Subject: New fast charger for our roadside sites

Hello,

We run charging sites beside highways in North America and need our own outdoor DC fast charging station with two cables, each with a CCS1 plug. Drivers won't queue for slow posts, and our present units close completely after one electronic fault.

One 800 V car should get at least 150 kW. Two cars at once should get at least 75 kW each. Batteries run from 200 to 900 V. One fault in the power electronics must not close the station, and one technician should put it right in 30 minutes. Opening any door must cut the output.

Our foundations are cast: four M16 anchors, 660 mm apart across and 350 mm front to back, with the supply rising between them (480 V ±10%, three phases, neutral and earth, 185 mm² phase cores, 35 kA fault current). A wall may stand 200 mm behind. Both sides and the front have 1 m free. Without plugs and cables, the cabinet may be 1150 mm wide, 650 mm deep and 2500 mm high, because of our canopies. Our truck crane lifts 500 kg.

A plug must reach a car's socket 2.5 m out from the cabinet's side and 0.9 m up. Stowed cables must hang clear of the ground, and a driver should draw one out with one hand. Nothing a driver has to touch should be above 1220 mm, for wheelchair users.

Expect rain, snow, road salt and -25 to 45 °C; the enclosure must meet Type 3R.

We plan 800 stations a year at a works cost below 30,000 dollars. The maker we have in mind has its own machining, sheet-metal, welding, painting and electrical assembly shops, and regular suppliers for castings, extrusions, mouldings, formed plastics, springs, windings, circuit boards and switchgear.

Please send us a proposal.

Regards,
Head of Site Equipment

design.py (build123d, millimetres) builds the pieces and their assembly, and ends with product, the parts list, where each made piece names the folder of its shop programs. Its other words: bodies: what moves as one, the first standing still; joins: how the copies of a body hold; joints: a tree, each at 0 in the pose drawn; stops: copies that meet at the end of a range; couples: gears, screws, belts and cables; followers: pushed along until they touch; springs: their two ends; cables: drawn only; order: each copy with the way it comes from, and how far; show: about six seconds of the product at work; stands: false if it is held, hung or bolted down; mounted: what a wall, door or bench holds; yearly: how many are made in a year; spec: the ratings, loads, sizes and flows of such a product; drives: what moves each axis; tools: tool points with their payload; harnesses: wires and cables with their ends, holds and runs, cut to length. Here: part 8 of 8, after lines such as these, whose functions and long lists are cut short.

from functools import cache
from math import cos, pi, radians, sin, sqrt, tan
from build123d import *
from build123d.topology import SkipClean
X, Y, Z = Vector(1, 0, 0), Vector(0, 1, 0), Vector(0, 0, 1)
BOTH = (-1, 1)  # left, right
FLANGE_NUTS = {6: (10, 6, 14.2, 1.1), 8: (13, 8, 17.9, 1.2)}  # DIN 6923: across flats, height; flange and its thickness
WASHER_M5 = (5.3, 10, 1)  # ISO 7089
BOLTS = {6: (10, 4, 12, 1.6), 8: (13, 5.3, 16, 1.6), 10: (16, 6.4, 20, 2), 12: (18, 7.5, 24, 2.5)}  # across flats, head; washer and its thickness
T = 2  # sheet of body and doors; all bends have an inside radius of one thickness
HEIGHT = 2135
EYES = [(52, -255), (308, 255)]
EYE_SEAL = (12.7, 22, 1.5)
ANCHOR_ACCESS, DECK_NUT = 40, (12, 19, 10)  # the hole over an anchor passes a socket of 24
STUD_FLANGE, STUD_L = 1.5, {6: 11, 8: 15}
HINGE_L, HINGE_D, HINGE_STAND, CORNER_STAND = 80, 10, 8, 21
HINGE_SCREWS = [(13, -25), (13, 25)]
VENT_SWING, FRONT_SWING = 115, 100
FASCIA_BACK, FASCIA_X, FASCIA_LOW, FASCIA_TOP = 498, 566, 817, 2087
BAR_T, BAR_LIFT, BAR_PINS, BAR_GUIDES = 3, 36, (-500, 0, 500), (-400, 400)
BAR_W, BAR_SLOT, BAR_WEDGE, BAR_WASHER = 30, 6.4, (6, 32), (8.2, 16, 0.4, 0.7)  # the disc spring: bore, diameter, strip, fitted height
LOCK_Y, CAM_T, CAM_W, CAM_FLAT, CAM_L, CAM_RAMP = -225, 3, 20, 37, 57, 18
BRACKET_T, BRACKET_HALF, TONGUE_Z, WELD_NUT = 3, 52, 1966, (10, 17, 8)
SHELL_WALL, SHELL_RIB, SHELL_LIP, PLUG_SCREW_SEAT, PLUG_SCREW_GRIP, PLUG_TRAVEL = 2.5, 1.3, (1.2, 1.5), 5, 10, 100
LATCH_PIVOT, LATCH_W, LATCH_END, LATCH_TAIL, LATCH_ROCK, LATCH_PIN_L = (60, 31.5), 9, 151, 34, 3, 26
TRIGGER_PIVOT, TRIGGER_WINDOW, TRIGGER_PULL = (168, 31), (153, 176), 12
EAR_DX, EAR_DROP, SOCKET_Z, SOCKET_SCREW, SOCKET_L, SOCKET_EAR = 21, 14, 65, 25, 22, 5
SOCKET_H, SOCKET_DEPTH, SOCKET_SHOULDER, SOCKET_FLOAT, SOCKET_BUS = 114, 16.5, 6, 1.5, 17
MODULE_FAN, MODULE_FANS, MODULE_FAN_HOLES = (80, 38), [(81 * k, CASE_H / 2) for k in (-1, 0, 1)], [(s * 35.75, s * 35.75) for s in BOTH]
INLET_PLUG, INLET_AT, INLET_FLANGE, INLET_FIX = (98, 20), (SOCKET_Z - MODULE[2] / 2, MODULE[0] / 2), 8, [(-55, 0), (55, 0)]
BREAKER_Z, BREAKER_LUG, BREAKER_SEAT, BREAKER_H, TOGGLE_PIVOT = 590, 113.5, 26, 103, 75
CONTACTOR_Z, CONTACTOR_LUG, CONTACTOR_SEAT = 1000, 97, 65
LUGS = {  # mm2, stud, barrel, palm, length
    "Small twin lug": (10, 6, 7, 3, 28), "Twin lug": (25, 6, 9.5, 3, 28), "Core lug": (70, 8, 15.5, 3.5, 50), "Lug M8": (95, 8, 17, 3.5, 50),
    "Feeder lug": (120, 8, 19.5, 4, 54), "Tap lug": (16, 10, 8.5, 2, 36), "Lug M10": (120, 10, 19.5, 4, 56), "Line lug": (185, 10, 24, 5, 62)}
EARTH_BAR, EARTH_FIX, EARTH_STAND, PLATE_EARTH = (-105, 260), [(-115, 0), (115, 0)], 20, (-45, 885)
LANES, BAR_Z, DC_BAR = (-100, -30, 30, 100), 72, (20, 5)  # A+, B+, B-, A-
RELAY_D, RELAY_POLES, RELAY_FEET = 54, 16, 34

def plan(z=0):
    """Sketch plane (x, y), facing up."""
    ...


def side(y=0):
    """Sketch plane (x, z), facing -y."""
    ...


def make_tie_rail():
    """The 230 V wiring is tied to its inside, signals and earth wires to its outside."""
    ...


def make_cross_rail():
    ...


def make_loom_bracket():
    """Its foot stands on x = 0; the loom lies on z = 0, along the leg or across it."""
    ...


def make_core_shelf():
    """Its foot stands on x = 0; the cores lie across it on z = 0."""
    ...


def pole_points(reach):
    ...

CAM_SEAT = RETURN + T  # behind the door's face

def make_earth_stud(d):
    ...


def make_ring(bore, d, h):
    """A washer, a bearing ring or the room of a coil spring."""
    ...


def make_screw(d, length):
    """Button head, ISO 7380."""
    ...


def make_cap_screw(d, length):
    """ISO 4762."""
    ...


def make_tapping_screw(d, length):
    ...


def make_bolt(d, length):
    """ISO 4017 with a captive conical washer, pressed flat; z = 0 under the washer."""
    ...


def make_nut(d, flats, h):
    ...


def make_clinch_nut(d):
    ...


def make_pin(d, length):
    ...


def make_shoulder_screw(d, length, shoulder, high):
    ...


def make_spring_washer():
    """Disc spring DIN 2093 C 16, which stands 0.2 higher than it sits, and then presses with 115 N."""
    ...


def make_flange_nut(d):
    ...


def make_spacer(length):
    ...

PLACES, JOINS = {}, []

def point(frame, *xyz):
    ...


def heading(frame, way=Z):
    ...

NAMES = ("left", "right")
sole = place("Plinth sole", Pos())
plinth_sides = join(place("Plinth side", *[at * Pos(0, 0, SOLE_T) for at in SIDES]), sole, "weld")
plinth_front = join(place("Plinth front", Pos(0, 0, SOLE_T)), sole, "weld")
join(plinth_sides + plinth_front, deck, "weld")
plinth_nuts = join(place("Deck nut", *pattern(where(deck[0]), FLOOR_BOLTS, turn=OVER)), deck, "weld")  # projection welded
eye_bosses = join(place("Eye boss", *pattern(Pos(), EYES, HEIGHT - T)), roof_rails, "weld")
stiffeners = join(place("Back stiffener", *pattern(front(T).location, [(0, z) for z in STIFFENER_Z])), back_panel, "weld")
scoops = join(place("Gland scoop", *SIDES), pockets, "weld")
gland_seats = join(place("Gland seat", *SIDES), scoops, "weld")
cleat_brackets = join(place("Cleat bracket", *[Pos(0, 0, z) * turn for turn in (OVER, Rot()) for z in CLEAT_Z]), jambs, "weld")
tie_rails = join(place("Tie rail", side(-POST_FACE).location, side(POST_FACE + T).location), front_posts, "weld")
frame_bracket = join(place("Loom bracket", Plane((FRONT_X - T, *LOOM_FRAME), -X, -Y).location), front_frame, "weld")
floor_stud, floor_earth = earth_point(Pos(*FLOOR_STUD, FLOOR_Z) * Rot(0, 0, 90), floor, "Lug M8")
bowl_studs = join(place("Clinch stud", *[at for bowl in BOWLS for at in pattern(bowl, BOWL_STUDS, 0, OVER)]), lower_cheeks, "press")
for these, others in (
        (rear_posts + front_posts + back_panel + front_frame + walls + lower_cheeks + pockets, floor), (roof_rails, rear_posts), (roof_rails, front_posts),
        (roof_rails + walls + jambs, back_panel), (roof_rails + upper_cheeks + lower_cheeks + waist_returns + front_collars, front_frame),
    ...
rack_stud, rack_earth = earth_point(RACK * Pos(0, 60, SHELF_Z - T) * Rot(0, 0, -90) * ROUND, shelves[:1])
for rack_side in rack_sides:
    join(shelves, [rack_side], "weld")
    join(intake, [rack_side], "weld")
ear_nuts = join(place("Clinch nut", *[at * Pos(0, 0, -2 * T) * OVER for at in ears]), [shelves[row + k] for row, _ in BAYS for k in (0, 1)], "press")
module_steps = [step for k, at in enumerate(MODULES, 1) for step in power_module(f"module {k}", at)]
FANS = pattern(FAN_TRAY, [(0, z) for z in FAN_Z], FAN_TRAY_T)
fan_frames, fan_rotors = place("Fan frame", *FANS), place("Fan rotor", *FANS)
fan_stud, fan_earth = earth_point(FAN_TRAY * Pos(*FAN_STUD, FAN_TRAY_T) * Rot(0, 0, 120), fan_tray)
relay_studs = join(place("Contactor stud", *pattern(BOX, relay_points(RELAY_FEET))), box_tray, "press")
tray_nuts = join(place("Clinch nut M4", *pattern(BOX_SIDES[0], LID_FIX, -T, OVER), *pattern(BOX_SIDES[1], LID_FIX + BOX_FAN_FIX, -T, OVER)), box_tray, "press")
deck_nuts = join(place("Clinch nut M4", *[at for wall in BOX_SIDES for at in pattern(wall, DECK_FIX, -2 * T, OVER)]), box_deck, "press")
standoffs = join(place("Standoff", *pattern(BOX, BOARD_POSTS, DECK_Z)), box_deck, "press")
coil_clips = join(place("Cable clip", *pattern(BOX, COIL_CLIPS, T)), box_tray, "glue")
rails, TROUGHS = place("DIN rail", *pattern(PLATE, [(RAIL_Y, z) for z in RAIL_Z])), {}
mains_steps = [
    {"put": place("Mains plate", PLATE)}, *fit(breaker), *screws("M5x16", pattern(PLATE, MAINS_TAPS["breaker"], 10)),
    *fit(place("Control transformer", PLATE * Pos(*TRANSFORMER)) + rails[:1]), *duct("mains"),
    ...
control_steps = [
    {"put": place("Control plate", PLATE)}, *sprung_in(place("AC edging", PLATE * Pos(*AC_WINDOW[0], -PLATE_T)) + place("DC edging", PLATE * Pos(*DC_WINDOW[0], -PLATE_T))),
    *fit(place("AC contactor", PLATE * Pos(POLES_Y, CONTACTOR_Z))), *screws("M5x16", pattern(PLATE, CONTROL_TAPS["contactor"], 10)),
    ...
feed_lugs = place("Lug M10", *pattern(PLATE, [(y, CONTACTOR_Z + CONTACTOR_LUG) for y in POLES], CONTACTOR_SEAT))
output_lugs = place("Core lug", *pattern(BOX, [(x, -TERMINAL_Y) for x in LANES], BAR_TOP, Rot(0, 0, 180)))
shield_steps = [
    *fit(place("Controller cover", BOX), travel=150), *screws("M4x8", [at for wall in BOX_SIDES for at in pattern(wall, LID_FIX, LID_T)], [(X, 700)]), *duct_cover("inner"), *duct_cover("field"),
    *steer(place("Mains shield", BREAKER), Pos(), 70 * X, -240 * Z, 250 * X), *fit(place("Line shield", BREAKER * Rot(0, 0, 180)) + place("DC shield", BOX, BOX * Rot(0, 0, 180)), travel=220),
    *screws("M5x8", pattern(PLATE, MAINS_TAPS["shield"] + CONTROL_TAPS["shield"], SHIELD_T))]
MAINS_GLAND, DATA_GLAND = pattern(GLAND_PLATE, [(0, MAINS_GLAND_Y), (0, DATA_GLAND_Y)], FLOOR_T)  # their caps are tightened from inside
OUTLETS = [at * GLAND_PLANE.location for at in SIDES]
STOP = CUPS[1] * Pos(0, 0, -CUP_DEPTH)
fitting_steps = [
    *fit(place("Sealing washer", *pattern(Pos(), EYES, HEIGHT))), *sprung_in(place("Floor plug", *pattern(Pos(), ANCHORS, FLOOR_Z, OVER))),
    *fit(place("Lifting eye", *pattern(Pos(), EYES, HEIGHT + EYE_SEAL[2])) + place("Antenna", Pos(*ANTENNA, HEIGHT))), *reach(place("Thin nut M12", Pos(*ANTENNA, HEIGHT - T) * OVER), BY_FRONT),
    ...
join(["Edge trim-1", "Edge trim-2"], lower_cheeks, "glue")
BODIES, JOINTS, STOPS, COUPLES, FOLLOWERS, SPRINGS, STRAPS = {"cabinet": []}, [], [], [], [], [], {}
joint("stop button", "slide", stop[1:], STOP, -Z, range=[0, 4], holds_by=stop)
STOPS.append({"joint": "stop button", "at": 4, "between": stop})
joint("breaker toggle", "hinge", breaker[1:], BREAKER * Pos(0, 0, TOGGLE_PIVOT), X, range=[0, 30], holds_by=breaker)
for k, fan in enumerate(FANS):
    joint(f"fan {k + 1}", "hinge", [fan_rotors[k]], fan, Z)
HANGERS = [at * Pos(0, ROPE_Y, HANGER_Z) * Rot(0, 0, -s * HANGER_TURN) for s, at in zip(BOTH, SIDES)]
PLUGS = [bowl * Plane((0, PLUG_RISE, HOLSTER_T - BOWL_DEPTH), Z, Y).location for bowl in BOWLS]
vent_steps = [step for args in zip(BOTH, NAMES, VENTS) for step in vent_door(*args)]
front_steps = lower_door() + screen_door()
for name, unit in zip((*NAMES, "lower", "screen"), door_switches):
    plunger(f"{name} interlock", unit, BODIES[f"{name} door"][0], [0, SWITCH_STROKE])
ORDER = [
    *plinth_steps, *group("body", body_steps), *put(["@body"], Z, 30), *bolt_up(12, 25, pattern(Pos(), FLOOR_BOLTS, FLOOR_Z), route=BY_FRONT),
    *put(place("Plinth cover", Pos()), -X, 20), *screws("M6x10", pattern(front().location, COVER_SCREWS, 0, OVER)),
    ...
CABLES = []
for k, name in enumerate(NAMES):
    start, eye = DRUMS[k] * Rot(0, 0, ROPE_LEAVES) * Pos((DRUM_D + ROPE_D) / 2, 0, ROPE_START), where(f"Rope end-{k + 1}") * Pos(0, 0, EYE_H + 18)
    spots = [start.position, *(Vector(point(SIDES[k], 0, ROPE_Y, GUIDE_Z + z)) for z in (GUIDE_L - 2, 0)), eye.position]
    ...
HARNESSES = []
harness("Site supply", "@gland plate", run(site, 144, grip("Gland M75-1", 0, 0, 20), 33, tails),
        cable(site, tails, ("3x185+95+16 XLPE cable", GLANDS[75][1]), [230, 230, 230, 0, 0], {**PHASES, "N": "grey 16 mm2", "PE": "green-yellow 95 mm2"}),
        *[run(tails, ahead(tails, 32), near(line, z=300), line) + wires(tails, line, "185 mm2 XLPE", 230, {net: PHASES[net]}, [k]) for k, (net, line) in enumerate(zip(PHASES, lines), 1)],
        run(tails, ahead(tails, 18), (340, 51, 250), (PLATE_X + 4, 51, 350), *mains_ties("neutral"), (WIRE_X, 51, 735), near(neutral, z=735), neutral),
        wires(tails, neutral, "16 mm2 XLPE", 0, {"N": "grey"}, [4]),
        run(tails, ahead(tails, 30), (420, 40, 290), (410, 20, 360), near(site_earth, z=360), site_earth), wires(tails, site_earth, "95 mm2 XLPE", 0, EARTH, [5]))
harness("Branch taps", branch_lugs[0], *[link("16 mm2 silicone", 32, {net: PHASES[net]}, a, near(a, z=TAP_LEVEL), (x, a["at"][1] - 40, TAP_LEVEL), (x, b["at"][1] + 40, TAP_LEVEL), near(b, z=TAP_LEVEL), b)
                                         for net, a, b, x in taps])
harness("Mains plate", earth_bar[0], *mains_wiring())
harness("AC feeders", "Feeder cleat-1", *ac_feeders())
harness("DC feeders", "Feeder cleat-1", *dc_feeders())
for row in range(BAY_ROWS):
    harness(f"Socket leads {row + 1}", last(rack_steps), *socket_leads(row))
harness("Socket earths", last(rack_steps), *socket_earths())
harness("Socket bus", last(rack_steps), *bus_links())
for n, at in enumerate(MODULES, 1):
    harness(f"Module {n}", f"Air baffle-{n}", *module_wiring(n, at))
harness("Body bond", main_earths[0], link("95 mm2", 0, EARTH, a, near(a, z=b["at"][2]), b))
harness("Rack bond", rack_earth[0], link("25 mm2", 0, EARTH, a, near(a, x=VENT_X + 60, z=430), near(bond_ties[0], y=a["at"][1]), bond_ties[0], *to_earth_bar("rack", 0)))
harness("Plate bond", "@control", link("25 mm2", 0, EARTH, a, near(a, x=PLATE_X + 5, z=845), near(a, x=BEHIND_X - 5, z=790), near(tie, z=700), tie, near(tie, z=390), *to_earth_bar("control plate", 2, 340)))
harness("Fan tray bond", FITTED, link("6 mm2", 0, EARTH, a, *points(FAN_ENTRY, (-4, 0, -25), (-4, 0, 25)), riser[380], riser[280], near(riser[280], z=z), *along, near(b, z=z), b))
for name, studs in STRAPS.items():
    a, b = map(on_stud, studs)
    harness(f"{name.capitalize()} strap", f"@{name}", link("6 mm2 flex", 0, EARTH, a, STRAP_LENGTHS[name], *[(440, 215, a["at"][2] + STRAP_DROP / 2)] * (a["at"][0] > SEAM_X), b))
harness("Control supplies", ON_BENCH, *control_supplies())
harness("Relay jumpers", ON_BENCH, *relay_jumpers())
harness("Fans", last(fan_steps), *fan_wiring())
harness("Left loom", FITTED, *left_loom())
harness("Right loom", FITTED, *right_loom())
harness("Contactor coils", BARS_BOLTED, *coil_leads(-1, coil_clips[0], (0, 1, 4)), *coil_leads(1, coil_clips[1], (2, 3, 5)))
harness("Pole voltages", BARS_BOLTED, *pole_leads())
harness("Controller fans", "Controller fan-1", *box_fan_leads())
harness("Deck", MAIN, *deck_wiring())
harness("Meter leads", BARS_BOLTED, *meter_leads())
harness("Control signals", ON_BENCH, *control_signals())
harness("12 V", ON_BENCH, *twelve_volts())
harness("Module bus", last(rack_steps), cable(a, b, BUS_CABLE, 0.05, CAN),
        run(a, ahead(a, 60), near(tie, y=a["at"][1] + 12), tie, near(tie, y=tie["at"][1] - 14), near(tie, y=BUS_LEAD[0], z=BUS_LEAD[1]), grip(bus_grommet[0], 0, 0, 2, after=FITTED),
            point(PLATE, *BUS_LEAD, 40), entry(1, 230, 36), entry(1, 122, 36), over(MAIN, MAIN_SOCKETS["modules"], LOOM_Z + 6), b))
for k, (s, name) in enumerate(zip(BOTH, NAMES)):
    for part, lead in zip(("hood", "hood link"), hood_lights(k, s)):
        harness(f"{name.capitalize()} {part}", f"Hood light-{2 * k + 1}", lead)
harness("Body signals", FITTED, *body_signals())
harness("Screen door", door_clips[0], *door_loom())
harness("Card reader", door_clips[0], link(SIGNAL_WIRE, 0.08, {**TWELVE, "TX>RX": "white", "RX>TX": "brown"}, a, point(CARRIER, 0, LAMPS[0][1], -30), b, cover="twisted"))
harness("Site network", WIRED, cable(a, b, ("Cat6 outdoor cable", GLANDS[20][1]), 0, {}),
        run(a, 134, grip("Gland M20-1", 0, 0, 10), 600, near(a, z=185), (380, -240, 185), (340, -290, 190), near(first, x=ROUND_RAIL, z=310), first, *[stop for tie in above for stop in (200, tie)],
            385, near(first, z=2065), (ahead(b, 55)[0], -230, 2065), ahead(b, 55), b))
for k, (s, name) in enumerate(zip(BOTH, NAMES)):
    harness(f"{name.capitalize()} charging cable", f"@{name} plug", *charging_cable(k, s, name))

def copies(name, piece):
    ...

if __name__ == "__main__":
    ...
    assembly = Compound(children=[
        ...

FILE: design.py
        *copies("Tie rail", make_tie_rail()),  # Tie rail
        *copies("Cross rail", make_cross_rail()),  # Cross rail
        *copies("Loom bracket", make_loom_bracket()),  # Loom bracket
        *copies("Core shelf", make_core_shelf()),  # Core shelf
        *copies("Latch pin", make_pin(4, LATCH_PIN_L)),  # Latch pin
        *copies("Bearing inner ring", make_ring(10, 12.9, 5)),  # Bearing inner ring
        *copies("Bearing outer ring", make_ring(13.1, 19, 5)),  # Bearing outer ring
        *copies("Clinch stud", make_pin(4, 10)),  # Clinch stud
        *copies("Contactor stud", make_pin(4, 12)),  # Contactor stud
        *copies("Carrier stud", make_pin(4, 12)),  # Carrier stud
        *copies("Clinch nut", make_clinch_nut(5)),  # Clinch nut
        *copies("Clinch nut M4", make_clinch_nut(4)),  # Clinch nut M4
        *copies("Earth stud", make_earth_stud(6)),  # Earth stud
        *copies("Main earth stud", make_earth_stud(8)),  # Main earth stud
        *copies("Weld nut", make_nut(*WELD_NUT)),  # Weld nut
        *copies("Deck nut", make_nut(*DECK_NUT)),  # Deck nut
        *copies("Guide screw", make_shoulder_screw(5, 5, 8, BAR_T + BAR_WASHER[3])),  # Guide screw
        *copies("Socket screw", make_shoulder_screw(4, 3, SOCKET_SHOULDER, SOCKET_EAR + 0.1)),  # Socket screw
        *copies("Short spacer", make_spacer(EARTH_STAND)),  # Short spacer
        *copies("Screw M3x6", make_screw(3, 6)),  # Screw M3x6
        *copies("Screw M4x8", make_screw(4, 8)),  # Screw M4x8
        *copies("Screw M4x12", make_screw(4, 12)),  # Screw M4x12
        *copies("Screw M4x25", make_screw(4, 25)),  # Screw M4x25
        *copies("Screw M5x8", make_screw(5, 8)),  # Screw M5x8
        *copies("Screw M5x12", make_screw(5, 12)),  # Screw M5x12
        *copies("Screw M5x16", make_screw(5, 16)),  # Screw M5x16
        *copies("Screw M6x10", make_screw(6, 10)),  # Screw M6x10
        *copies("Screw M4x30", make_cap_screw(4, 30)),  # Screw M4x30
        *copies("Screw M4x40", make_cap_screw(4, 40)),  # Screw M4x40
        *copies("Screw M5x30", make_cap_screw(5, 30)),  # Screw M5x30
        *copies("Screw M5x70", make_cap_screw(5, 70)),  # Screw M5x70
        *copies("Screw M6x35", make_cap_screw(6, 35)),  # Screw M6x35
        *copies("Hood screw", make_tapping_screw(4.2, 13)),  # Hood screw
        *copies("Roof screw", make_screw(4, 8)),  # Roof screw
        *copies("Plug screw", make_tapping_screw(2.9, 13)),  # Plug screw
        *copies("Bolt M6x12", make_bolt(6, 12)),  # Bolt M6x12
        *copies("Bolt M8x16", make_bolt(8, 16)),  # Bolt M8x16
        *copies("Bolt M8x20", make_bolt(8, 20)),  # Bolt M8x20
        *copies("Bolt M10x20", make_bolt(10, 20)),  # Bolt M10x20
        *copies("Bolt M12x25", make_bolt(12, 25)),  # Bolt M12x25
        *copies("Nut M4", make_nut(4, 7, 3.2)),  # Nut M4
        *copies("Serrated nut M6", make_flange_nut(6)),  # Serrated nut M6
        *copies("Serrated nut M8", make_flange_nut(8)),  # Serrated nut M8
        *copies("Nut M8", make_nut(8, 13, 6.8)),  # Nut M8
        *copies("Thin nut M12", make_nut(12, 18, 6)),  # Thin nut M12
        *copies("Washer M5", make_ring(*WASHER_M5)),  # Washer M5
        *copies("Spring washer", make_spring_washer()),  # Spring washer
        *copies("Sealing washer", make_ring(*EYE_SEAL)),  # Sealing washer
        *copies("Standoff", make_ring(3, 4.2, 10)),  # Standoff
    ])


STEEL, ZINC_SHEET, COPPER = "mild steel S235", "galvanised steel DX51D", "copper ETP"
SHEET = "steel DC01"  # electro-galvanised under its powder coat
OUTDOOR, NYLON, POLYCARBONATE = "ASA", "PA6-GF30 V0", "PC V0"
GREY, BLACK, ZINC = "#d4d4d4 paint", "black paint", "zinc steel"
PALE, DARK, DEVICE = "#d4d4d4 plastic", "black plastic", "#e4e4de plastic"
PITCH = {3: 0.5, 4: 0.7, 5: 0.8, 6: 1, 8: 1.25, 10: 1.5, 12: 1.75}


def made(material, finish, **more):
    return {"material": material, "finish": finish, **more}


def bought(name, finish=None, grams=None, **more):
    return {"bought": name, **{key: value for key, value in (("finish", finish), ("grams", grams)) if value}, **more}


def tapped(d, on, depth, at=((0, 0),), pitch=None):
    return [{"male": False, "d": d, "pitch": pitch or PITCH[d], "from": point(on.location, u, v, 0), "to": point(on.location, u, v, depth)} for u, v in at]


def stem(d, z, length, pitch=None):
    return [{"male": True, "d": d, "pitch": pitch or PITCH[d], "from": [0, 0, z], "to": [0, 0, z + length]}]


def combination_bolt(d, length):
    return bought(f"hexagon screw M{d}x{length} with captive conical spring washer, DIN 6900-5", ZINC, material="bolt steel 23MnB4", threads=stem(d, 0, BOLTS[d][3] - length))


def pair(joint_name, value):
    return {f"{name} {joint_name}": value for name in NAMES}


PIECES = {
    "Plinth sole": made(STEEL, BLACK),
    "Plinth side": made(STEEL, BLACK),
    "Plinth front": made(STEEL, BLACK),
    "Plinth deck": made(STEEL, BLACK),
    "Plinth cover": made(SHEET, BLACK),
    "Floor": made(STEEL, GREY),
    "Rear post": made(STEEL, GREY),
    "Front post left": made(STEEL, GREY),
    "Roof rail left": made(STEEL, GREY),
    "Side wall left": made(SHEET, GREY),
    "Jamb left": made(SHEET, GREY),
    "Upper cheek left": made(SHEET, GREY),
    "Lower cheek left": made(SHEET, GREY),
    "Waist side left": made(SHEET, GREY),
    "Waist return left": made(SHEET, GREY),
    "Front post right": made(STEEL, GREY),
    "Roof rail right": made(STEEL, GREY),
    "Side wall right": made(SHEET, GREY),
    "Jamb right": made(SHEET, GREY),
    "Upper cheek right": made(SHEET, GREY),
    "Lower cheek right": made(SHEET, GREY),
    "Waist side right": made(SHEET, GREY),
    "Waist return right": made(SHEET, GREY),
    "Eye boss": made(STEEL, GREY),
    "Rack bearer": made(STEEL, GREY),
    "Cleat bracket": made(STEEL, GREY),
    "Back panel": made(SHEET, GREY),
    "Back stiffener": made(SHEET, GREY),
    "Cable pocket": made(SHEET, GREY),
    "Gland scoop": made(SHEET, GREY),
    "Gland seat": made(SHEET, GREY),
    "Waist gusset": made(SHEET, GREY),
    "Waist bevel": made(SHEET, GREY),
    "Front frame": made(SHEET, GREY),
    "Rear roof": made(SHEET, GREY),
    "Front roof": made(SHEET, GREY),
    "Vent door": made(SHEET, GREY),
    "Lower door": made(SHEET, GREY),
    "Vent collar": made(STEEL, GREY),
    "Vent gasket": made("foam", "black rubber"),
    "Upper collar": made(STEEL, GREY),
    "Upper gasket": made("foam", "black rubber"),
    "Lower collar": made(STEEL, GREY),
    "Lower gasket": made("foam", "black rubber"),
    "Edge trim": made(SHEET, "#5a9be0 paint"),
    "Gland plate": made("aluminium 5052-H32", "aluminium"),
    "Inlet gasket": made("rubber EPDM", "black rubber"),
    "Blank cup": made(OUTDOOR, PALE),
    "Stop cup": made(OUTDOOR, PALE),
    "Louvre panel": made(ZINC_SHEET, BLACK),
    "Filter mat": made("foam", "black rubber"),
    "Filter guard": made(ZINC_SHEET, ZINC),
    "Screen door": made(SHEET, BLACK),
    "Screen carrier": made(SHEET, BLACK),
    "Carrier end": made(SHEET, BLACK),
    "Screen gasket": made("foam", "black rubber"),
    "Lamp gasket": made("foam", "black rubber"),
    "Lamp lens": made(POLYCARBONATE, "clear"),
    "Status lamp": made("FR4", "white plastic"),
    "Fascia bearer": made(SHEET, BLACK),
    "Bearer tape": made("foam", "black rubber"),  # acrylic foam, adhesive on both sides
    "Carrier tape": made("foam", "black rubber"),
    "Fascia": made(POLYCARBONATE, DARK),
    "Lock pin": made(STEEL, GREY),
    "Pin seal": made("foam", "black rubber"),
    "Lock bar": made(STEEL, ZINC),
    "Side lock bar": made(STEEL, ZINC),
    "Lock cam": made(STEEL, ZINC),
    "Hood": made(OUTDOOR, PALE),
    "Hood lens": made("acrylic", "#a9b2b8 plastic"),
    "Tie plate": made("stainless steel 304", "stainless steel"),
    "Drum bracket": made(STEEL, ZINC),
    "Drum arbor": made("stainless steel 303", "stainless steel"),
    "Rope drum": made(NYLON, DARK),
    "Drum lid": made(NYLON, DARK),
    "Rope guide": made("stainless steel 303", "stainless steel"),
    "Hanger top": made("PA6", DARK),
    "Hanger bottom": made("PA6", DARK),
    "Rope buffer": made("rubber EPDM", "black rubber"),
    "Holster bowl": made(OUTDOOR, PALE),
    "Holster": made(POLYCARBONATE, DARK),
    "Plug body": made(POLYCARBONATE, DARK),
    "Plug cover": made(POLYCARBONATE, DARK),
    "Plug insert": made(NYLON, DARK),
    "Contact retainer": made(POLYCARBONATE, DARK),
    "Plug potting": made("cast polyurethane", "#6a5638 plastic"),
    "Plug latch": made(NYLON, DARK),
    "Plug trigger": made(POLYCARBONATE, DARK),
    "Cable sleeve": made("rubber EPDM", "black rubber"),
    "DC contact": made("copper CuCr1Zr", "silver"),
    "Earth contact": made("phosphor bronze", "silver"),
    "Pilot contact": made("phosphor bronze", "silver"),
    "Rack side": made(ZINC_SHEET, ZINC),
    "Intake plate": made(ZINC_SHEET, ZINC),
    "Rack shelf": made(ZINC_SHEET, ZINC),
    "Bay blank": made(ZINC_SHEET, ZINC),
    "Fan tray": made(ZINC_SHEET, ZINC),
    "Mains plate": made(ZINC_SHEET, ZINC),
    "Control plate": made(ZINC_SHEET, ZINC),
    "Rack lid": made(ZINC_SHEET, ZINC),
    "Bus support": made("GPO-3 laminate", "#a8342a plastic"),
    "Bus comb": made("GPO-3 laminate", "#a8342a plastic"),
    "AC bus bar": made(COPPER, "tin"),
    "DC bus bar": made(COPPER, "tin"),
    "Mains link": made(COPPER, "tin"),
    "Earth bar": made(COPPER, "tin"),
    "Input bar": made(COPPER, "tin"),
    "Middle bar": made(COPPER, "tin"),
    "Output bar": made(COPPER, "tin"),
    "Mains shield": made(POLYCARBONATE, "clear"),
    "Line shield": made(POLYCARBONATE, "clear"),
    "DC shield": made(POLYCARBONATE, "clear"),
    "Controller tray": made("aluminium 5052-H32", "aluminium"),
    "Controller deck": made("aluminium 5052-H32", "aluminium"),
    "Controller cover": made("aluminium 5052-H32", "dark grey paint"),
    "Terminal support": made("G10 laminate", "#3f8a48 plastic"),
    "Main board": made("FR4", "#1c4f9c plastic"),
    "Sensing board": made("FR4", "#1c4f9c plastic"),
    "Module tray": made(SHEET, ZINC),
    "Module cover": made(ZINC_SHEET, ZINC),
    "Module front": made(SHEET, ZINC),
    "Module handle": made(STEEL, ZINC),
    "Module liner": made(POLYCARBONATE, DARK),
    "Cover liner": made(POLYCARBONATE, DARK),
    "Air baffle": made(POLYCARBONATE, DARK, flexible=True),
    "Rectifier board": made("FR4", "#2c7a3c plastic"),
    "Converter board": made("FR4", "#2c7a3c plastic"),
    "Heat sink": made("aluminium 1050-H14", "aluminium"),
    "Choke core": made("powder core iron", DARK),
    "Choke winding": made("copper winding", "copper"),
    "Ferrite core": made("ceramic ferrite MnZn", "#3a3a3e plastic"),
    "Bobbin": made("PBT-GF30 V0", DARK),
    "Primary coil": made("copper winding", "copper"),

    "Transformer coil": made("copper winding", "copper"),
    "Rectifier pack": bought("three-phase Vienna rectifier IGBT module 1200 V 75 A, with isolated drivers and current sensors", DARK, 110),
    "Bridge pack": bought("SiC MOSFET full-bridge module 1200 V 100 A, with isolated drivers and current sensor", DARK, 110),
    "Diode pack": bought("SiC diode module, two bridges 650 V 80 A", DARK, 100),
    "Module fan": bought("fan 80 x 38 with threaded inserts, 12 V 15 W", DARK, 180, threads=tapped(4, plan(MODULE_FAN[1]), -8, MODULE_FAN_HOLES)),
    "Module plug": bought("blind-mate module plug 1000 V 100 A, 5 poles, leading earth on its metal flange, 3 signal pins, with crimped leads", DARK, 130, threads=tapped(4, plan(), -INLET_FLANGE, INLET_FIX)),
    "Module lamp": bought("snap-in panel LED 6 mm, green, 12 V 10 mA", "#7fd08a plastic", 1),
    "Module socket": bought("floating blind-mate module socket 1000 V 100 A, 5 poles and earth with crimped leads, 3 signal contacts with two bus sockets and a switched 120 ohm", DARK, 150),
    "Fan frame": bought("axial fan 220 x 60 with external-rotor motor, 230 V 65 W, 2600 rpm", DARK, 1300),
    "Fan rotor": bought("axial fan 220 x 60 with external-rotor motor, 230 V 65 W, 2600 rpm", DARK, 600),
    "Fan guard": bought("wire fan guard 220", "chrome", 160, material="steel"),
    "Controller fan": bought("fan 60 x 25, 12 V 2 W", DARK, 60),
    "Main breaker": bought("current-limiting moulded-case circuit breaker 3-pole 480 V 300 A 35 kA", DEVICE, 5500, threads=tapped(10, plan(BREAKER_SEAT), -20, pole_points(BREAKER_LUG))),
    "Breaker toggle": bought("current-limiting moulded-case circuit breaker 3-pole 480 V 300 A 35 kA", DARK, 30),
    "AC contactor": bought("contactor 3-pole 480 V 330 A, coil 230 V, with auxiliary contact", DEVICE, 5200, threads=tapped(10, plan(CONTACTOR_SEAT), -14, pole_points(CONTACTOR_LUG))),
    "Control transformer": bought("control transformer 480/230 V 630 VA", "dark grey paint", 8500, material="steel"),
    "Power supply": bought("caged power supply 230 V to 12 V 150 W", "aluminium", 650),
    "Auxiliary supply": bought("open-frame power supply 230 V to 12 V 60 W", "#2c7a3c plastic", 130),
    "DIN rail": bought("DIN rail 35 x 7.5", ZINC, 90, material="steel"),
    "Wire duct": bought("slotted wire duct 40 x 40 with cover", "#8d9bb0 plastic", 70, material="PVC"),
    "Duct cover": bought("slotted wire duct 40 x 40 with cover", "#8d9bb0 plastic", 25, material="PVC"),
    "Narrow duct": bought("slotted wire duct 25 x 60 with cover", "#8d9bb0 plastic", 70, material="PVC"),
    "Narrow duct cover": bought("slotted wire duct 25 x 60 with cover", "#8d9bb0 plastic", 17, material="PVC"),
    "Rail stop": bought("snap-on end bracket for DIN rail", "grey plastic", 9, material="PA6"),
    "Branch breaker": bought("miniature circuit breaker 4-pole 480 V 32 A", DEVICE, 480, material="PA6"),
    "Surge protector": bought("surge protector type 2, 4-pole 40 kA, with through terminals", DEVICE, 420, material="PA6"),
    "Control breaker": bought("miniature circuit breaker 2-pole 480 V 6 A", DEVICE, 240, material="PA6"),
    "Terminal strip": bought("three-tier rail terminal blocks L, N, PE, 8-way 600 V, with bridges and end plate", DEVICE, 190, material="PA6"),
    "Signal strip": bought("two-tier rail terminal blocks for signal pairs, 8-way, with bridges and end plate", "#8d9bb0 plastic", 120, material="PA6"),
    "DC meter": bought("DC energy meter 1000 V, shunt input, RS485", DEVICE, 250, material="PA6"),
    "Relay": bought("rail relay 230 V 16 A, coil 12 V", DEVICE, 70, material="PA6"),
    "Safety relay": bought("rail relay with forcibly guided contacts 6 A, coil 230 V, safe separation", "#e8c020 plastic", 80, material="PA6"),
    "Router": bought("Ethernet and 4G router 12 V 5 W", DEVICE, 280, material="PA6"),
    "DC contactor": bought("sealed DC contactor 1000 V 350 A, coil 12 V", DARK, 430, threads=tapped(8, plan(BAR_Z - T), -12, [(s * RELAY_POLES, 0) for s in BOTH])),
    "DC fuse": bought("full-range fast fuse 1000 V DC 400 A, bolted", "white plastic", 300),
    "Shunt": bought("shunt 400 A 75 mV", "brass", 150, material="copper"),
    **{name: bought(f"cable lug {section} mm2 M{stud}" + ", with two barrels" * twin, "tin", round(0.55 * section) * (1 + twin), material="copper")
       for name, (section, stud, *_) in LUGS.items() for twin in ["twin" in name.lower()]},
    "Touch screen": bought("touch screen 10.1 inch, 12 V 10 W", "#2a4a6a plastic", 1200),
    "Card reader": bought("RFID card reader 12 V 1 W", DARK, 80),
    "Cable clip": bought("self-adhesive cable tie mount 19 x 19", "white plastic", 1, material="PA6"),
    "Hood light": bought("LED module 12 V 1.5 W", "white plastic", 10),
    "Hinge base": bought("concealed cabinet hinge 80, tapped base, weld-on leaf", "blackened steel", 110, material="mild steel S235", threads=tapped(5, side(-HINGE_STAND), -5, HINGE_SCREWS)),
    "Hinge leaf": bought("concealed cabinet hinge 80, tapped base, weld-on leaf", "blackened steel", 45, material="mild steel S235"),
    "Corner hinge base": bought("cabinet corner hinge 80, tapped base, weld-on leaf", "blackened steel", 110, material="mild steel S235", threads=tapped(5, side(-CORNER_STAND), -5, HINGE_SCREWS)),
    "Corner hinge leaf": bought("cabinet corner hinge 80, tapped base, weld-on leaf", "blackened steel", 45, material="mild steel S235"),
    "Screen hinge base": bought("concealed cabinet hinge 80, drilled base, weld-on leaf", "blackened steel", 110, material="mild steel S235"),
    "Screen hinge leaf": bought("concealed cabinet hinge 80, drilled base, weld-on leaf", "blackened steel", 45, material="mild steel S235"),
    "Lock housing": bought("quarter-turn cylinder lock M22", "chrome", 35, threads=stem(22, 0, -18, 1.5)),
    "Lock barrel": bought("quarter-turn cylinder lock M22", "chrome", 40, threads=tapped(5, plan(0.2 - CAM_SEAT - CAM_T), 11.8)),
    "Door switch": bought("plunger microswitch 250 V 10 A, panel bush M12", DARK, 45, threads=stem(12, 0, 14, 1)),
    "Door plunger": bought("plunger microswitch 250 V 10 A, panel bush M12", "stainless steel", 5),
    "Latch switch": bought("sealed subminiature microswitch 12 V 0.1 A, stroke 2.5, with 150 and 330 ohm resistors", DARK, 1.5),
    "Latch plunger": bought("sealed subminiature microswitch 12 V 0.1 A, stroke 2.5, with 150 and 330 ohm resistors", "white plastic", 0.1),
    "Contact sensor": bought("Pt1000 temperature sensor in an insulating ring, 3 kV", "white plastic", 1, material="PPS-GF40"),
    "DC crown spring": bought("crown contact spring for a pin of 8, 300 A, silver plated", "silver", 0.9, material="beryllium copper"),
    "Earth crown spring": bought("crown contact spring for a pin of 2.8, silver plated", "silver", 0.13, material="beryllium copper"),
    "Pilot crown spring": bought("crown contact spring for a pin of 1.5, silver plated", "silver", 0.04, material="beryllium copper"),
    "Cable boot": bought("cold-shrink breakout boot with mastic, for a cable of 37", "black rubber", 12, material="rubber EPDM"),
    "Stop switch": bought("emergency stop switch 22 mm, 2 NC, twist release", "#e8c020 plastic", 35, threads=stem(22, 0, -16, 1.5)),
    "Stop button": bought("emergency stop switch 22 mm, 2 NC, twist release", "#c0281e plastic", 15),
    "Ring nut M22": bought("panel nut M22 x 1.5", ZINC, 10, threads=tapped(22, plan(), 5, pitch=1.5)),
    "Gland M50": bought("cable gland M50 x 1.5", DARK, 90, material="PA6", threads=stem(50, 0, -12, 1.5)),
    "Gland nut M50": bought("gland lock nut M50 x 1.5", DARK, 10, material="PA6", threads=tapped(50, plan(), 6, pitch=1.5)),
    "Gland M75": bought("cable gland M75 x 1.5", DARK, 220, material="PA6", threads=stem(75, 0, -12, 1.5)),
    "Gland nut M75": bought("gland lock nut M75 x 1.5", DARK, 15, material="PA6", threads=tapped(75, plan(), 6, pitch=1.5)),
    "Gland M20": bought("cable gland M20 x 1.5", DARK, 10, material="PA6", threads=stem(20, 0, -12, 1.5)),
    "Gland nut M20": bought("gland lock nut M20 x 1.5", DARK, 1, material="PA6", threads=tapped(20, plan(), 6, pitch=1.5)),
    "Cable cleat": bought("twin clamp DIN 3015-3, 2 x 13.5", DARK, 45, material="PA6"),
    "Feeder cleat": bought("three-way cable cleat, 3 x 16 to 18", DARK, 85, material="PA6"),
    "Floor plug": bought("blind grommet for hole 40 x 3", "black rubber", 6, material="rubber EPDM"),
    "Wall grommet": bought("sealing grommet for a cable of 4.6, for hole 10 x 2", "black rubber", 1, material="rubber EPDM"),
    "Box grommet": bought("grommet 12 for hole 16 x 2", "black rubber", 1, material="rubber EPDM"),
    "Fan grommet": bought("grommet 18 for hole 22 x 3", "black rubber", 2, material="rubber EPDM"),
    "Slit grommet": bought("slit grommet for a cable of 4.8, for hole 22 x 3", "black rubber", 4, material="rubber EPDM"),
    "AC edging": bought("grommet strip for 3 mm sheet, 475 long", "black rubber", 15, material="rubber EPDM"),
    "DC edging": bought("grommet strip for 3 mm sheet, 635 long", "black rubber", 20, material="rubber EPDM"),
    "Deck edging": bought("grommet strip for 2 mm sheet, 145 long", "black rubber", 4, material="rubber EPDM"),
    "Lifting eye": bought("lifting eye bolt M12", "stainless steel", 110, material="stainless steel 316", threads=stem(12, 0, -22)),
    "Antenna": bought("4G antenna, stud mount M12", DARK, 70, threads=stem(12, 0, -14, 1)),
    "Rope end": bought("crimped swivel eye M6 for 3 mm rope", "blackened steel", 16, material="stainless steel 304", threads=stem(6, 0, -10)),
    "Power spring": bought("spiral power spring 70 x 0.65, 7.5 N m", "stainless steel", 1400, material="stainless spring steel 301", flexible=True),
    "Latch spring": made("stainless steel 304", "stainless steel"),
    "Tie rail": made(SHEET, GREY),
    "Cross rail": made(SHEET, GREY),
    "Loom bracket": made(SHEET, GREY),
    "Core shelf": made(ZINC_SHEET, ZINC),
    "Latch pin": bought("coiled spring pin ISO 8750 4 x 26", "stainless steel", 1.5, material="stainless spring steel 301"),
    "Bearing inner ring": bought("BEARING 6800"),
    "Bearing outer ring": bought("BEARING 6800"),
    "Clinch stud": bought("STUD M4x10", GREY),
    "Contactor stud": bought("STUD M4x12"),
    "Carrier stud": bought("STUD M4x12", BLACK),
    "Clinch nut": bought("CLINCH M5"),
    "Clinch nut M4": bought("CLINCH M4"),
    "Earth stud": bought("earthing weld stud M6 with contact flange", "copper", 4, material=STEEL, threads=stem(6, STUD_FLANGE, STUD_L[6])),
    "Main earth stud": bought("earthing weld stud M8 with contact flange", "copper", 9, material=STEEL, threads=stem(8, STUD_FLANGE, STUD_L[8])),
    "Weld nut": bought("weld nut DIN 929 M10", ZINC, 11, material=STEEL, threads=tapped(10, plan(), WELD_NUT[2])),
    "Deck nut": bought("weld nut DIN 929 M12", BLACK, 14, material=STEEL, threads=tapped(12, plan(), DECK_NUT[2])),
    "Guide screw": bought("shoulder screw M5, shoulder 8 x 3.7", "stainless steel", 8, material="stainless steel 304", threads=stem(5, 0, -5)),
    "Socket screw": bought("shoulder screw M4, shoulder 6 x 5.1", "stainless steel", 5, material="stainless steel 304", threads=stem(4, 0, -3)),
    "Short spacer": bought("hexagon spacer M5 x 20", "brass", 14, material="brass C360", threads=stem(5, 0, -6) + tapped(5, plan(EARTH_STAND), -12)),
    "Screw M3x6": bought("ISO7380 M3x6"),
    "Screw M4x8": bought("ISO7380 M4x8"),
    "Screw M4x12": bought("ISO7380 M4x12"),
    "Screw M4x25": bought("ISO7380 M4x25"),
    "Screw M5x8": bought("ISO7380 M5x8"),
    "Screw M5x12": bought("ISO7380 M5x12"),
    "Screw M5x16": bought("ISO7380 M5x16"),
    "Screw M6x10": bought("ISO7380 M6x10"),
    "Screw M4x30": bought("ISO4762 M4x30"),
    "Screw M4x40": bought("ISO4762 M4x40"),
    "Screw M5x30": bought("ISO4762 M5x30"),
    "Screw M5x70": bought("ISO4762 M5x70"),
    "Screw M6x35": bought("ISO4762 M6x35"),
    "Hood screw": bought("TAPPING 4.2x13"),
    "Roof screw": bought("button head screw M4x8 with pre-applied thread sealant", "stainless steel", material="stainless steel 304", threads=stem(4, 0, -8)),
    "Plug screw": bought("TAPPING 2.9x13"),
    "Bolt M6x12": combination_bolt(6, 12),
    "Bolt M8x16": combination_bolt(8, 16),
    "Bolt M8x20": combination_bolt(8, 20),
    "Bolt M10x20": combination_bolt(10, 20),
    "Bolt M12x25": combination_bolt(12, 25),
    "Nut M4": bought("ISO4032 M4"),
    **{f"Serrated nut M{d}": bought(f"serrated flange nut DIN 6923 M{d}", ZINC, material="bolt steel 23MnB4", threads=tapped(d, plan(), h)) for d, (_, h, *_) in FLANGE_NUTS.items()},
    "Nut M8": bought("ISO4032 M8"),
    "Thin nut M12": bought("ISO4035 M12x1"),
    "Washer M5": bought("ISO7089 M5"),
    "Spring washer": bought("disc spring washer DIN 2093 C 16", "stainless steel", 0.5, material="stainless spring steel 301", flexible=True),
    "Sealing washer": bought("bonded sealing washer M12", "stainless steel", 3, material="stainless steel 304"),
    "Standoff": bought("STANDOFF M3x10"),
}

product = {
    "name": "DC fast EV charging station, 180 kW",
    "yearly": 800,
    "pieces": {name: piece if "bought" in piece else {"folder": name.lower().replace(" ", "_"), **piece} for name, piece in PIECES.items()},
    "bodies": BODIES,
    "joins": JOINS,
    "joints": sorted(JOINTS, key=lambda j: j["on"] != "cabinet"),
    "stops": STOPS,
    "couples": COUPLES,
    "followers": FOLLOWERS,
    "springs": SPRINGS,
    "drives": [{"joint": f"fan {k + 1}", "by": list(fan), "rated": 0.15, "peak": 0.2, "speed": 2600 * 6, "brake": False} for k, fan in enumerate(zip(fan_frames, fan_rotors))],
    "tools": [{"on": f"Hanger bottom-{k + 1}", "at": point(at), "payload_kg": 8.7} for k, at in enumerate(HANGERS)],  # 3.9 m of hanging cable
    # 480 V, 3 phases, 230 A from the site: floor gland, main breaker, links, AC contactor, feeders, rear bus, module sockets.
    # In each module, 38 A from its plug: fuses, inrush relays, chokes, rectifier pack, link of 800 V; bridge pack, resonant capacitors,
    #   transformers, diode pack, series and parallel relays, output fuse, plug. 12 V, 7.5 A from the rectifier board: three fans, both controls.
    # 150 to 1000 V DC, 250 A from each group of modules: rear bus, feeders, fuse or shunt, DC contactor, charging cable, plug.
    # 480 V, 32 A from the breaker's load side: branch breaker, surge protector, control breaker, control transformer.
    # 230 V, 2.7 A from the transformer: second control breaker, terminal strip, four fans (fan relay), supplies, and the stop chain of
    #   stop switch and four door switches, which feeds the safety relay and, through the coil relay, the AC contactor's coil.
    # 12 V, 12.5 A from the caged supply: main board, and behind its 5 A fuse router, screen, reader, status lamps, hood lights and the two relays.
    # 12 V, 5 A from each auxiliary supply: sensing board and meters; backup for the main board and controller fans, and through the
    #   safety relay's contact for the six DC contactor coils, so that the stop chain drops them whatever the processor does.
    #   The sensing board's supply is trimmed to 12.5 V, for the pilot levels of SAE J1772.
    # Earth, 95 mm2 from the site to the earth bar and the body: both charging cables, every module through its socket, rack, fan tray,
    #   control plate with the controller and its sensing board, surge protector, transformer, and a strap to each door.
    # Signals: pilot and plug temperatures of each charging cable through the lower signal strip to the sensing board, which carries the two
    #   power-line modems; CAN to the module sockets; RS485 to sensing board, meters and screen; shunt and positive bar to each meter;
    #   output bars to the sensing board, which measures each pole to earth for voltage and insulation;
    #   Ethernet from screen and site to the router, coax to its passive antenna.
    "harnesses": HARNESSES,
    "cables": CABLES,
    "order": ORDER,
    "show": [
        {"move": pair("trigger", TRIGGER_PULL), "seconds": 0.3},
        {"move": pair("plug", PLUG_TRAVEL), "seconds": 0.7},
        {"move": {**pair("drum", 380), **pair("trigger", 0)}, "seconds": 0.9},
        {"light": True, "seconds": 0.4},
        {"move": {**pair("drum", 0), "cam lock": 90}, "seconds": 0.7},
        {"move": {"lower door": FRONT_SWING}, "seconds": 0.8},
        {"move": {**pair("bar", BAR_LIFT), "screen bar": BAR_LIFT}, "seconds": 0.3},
        {"move": {**pair("door", 70), "screen door": FRONT_SWING}, "seconds": 1.2},
        {"move": {f"fan {k + 1}": 1080 for k in range(len(FANS))}, "seconds": 1.2, "steady": True},
        {"move": {"stop button": 4, "breaker toggle": 30}, "seconds": 0.4},
    ],
    "stands": False,
    "mounted": sole,
    "spec": {
        "size": [FASCIA_X, None, 2200],  # 1040 over the hoods; the stowed plugs stand out further
        "grams": 448000,
        "volts": 480, "amps": 230, "hz": 60, "ka": 35, "watts": 180000, "watts_lost": 7500, "cooling": "AF", "ip": "IP44",  # Type 3R
        "swap": {"pull": [0, -1, 0], "grip": "Module handle-1", "release": "two front screws", "live": False, "tools": True},
        "mates": [["Plug insert-1", "J1772 connector", point(PLUGS[0]), heading(PLUGS[0], X)], [rails[0], "DIN rail"], ["Branch breaker-1", "DIN foot"],
                  [gland_seats[0], "gland hole M50", point(OUTLETS[0]), heading(OUTLETS[0])], ["Gland plate-1", "gland hole M75", point(MAINS_GLAND), heading(MAINS_GLAND)],
                  ["Stop cup-1", "22 mm hole", point(STOP), heading(STOP)], [feed_lugs[0], "lug M10"], [output_lugs[0], "lug M8"]],
        "loads": [{"on": f"Lifting eye-{k + 1}", "newtons": 2200, "way": [0, 0, 1], "at": [*eye, HEIGHT + 50]} for k, eye in enumerate(EYES)],
    },
}
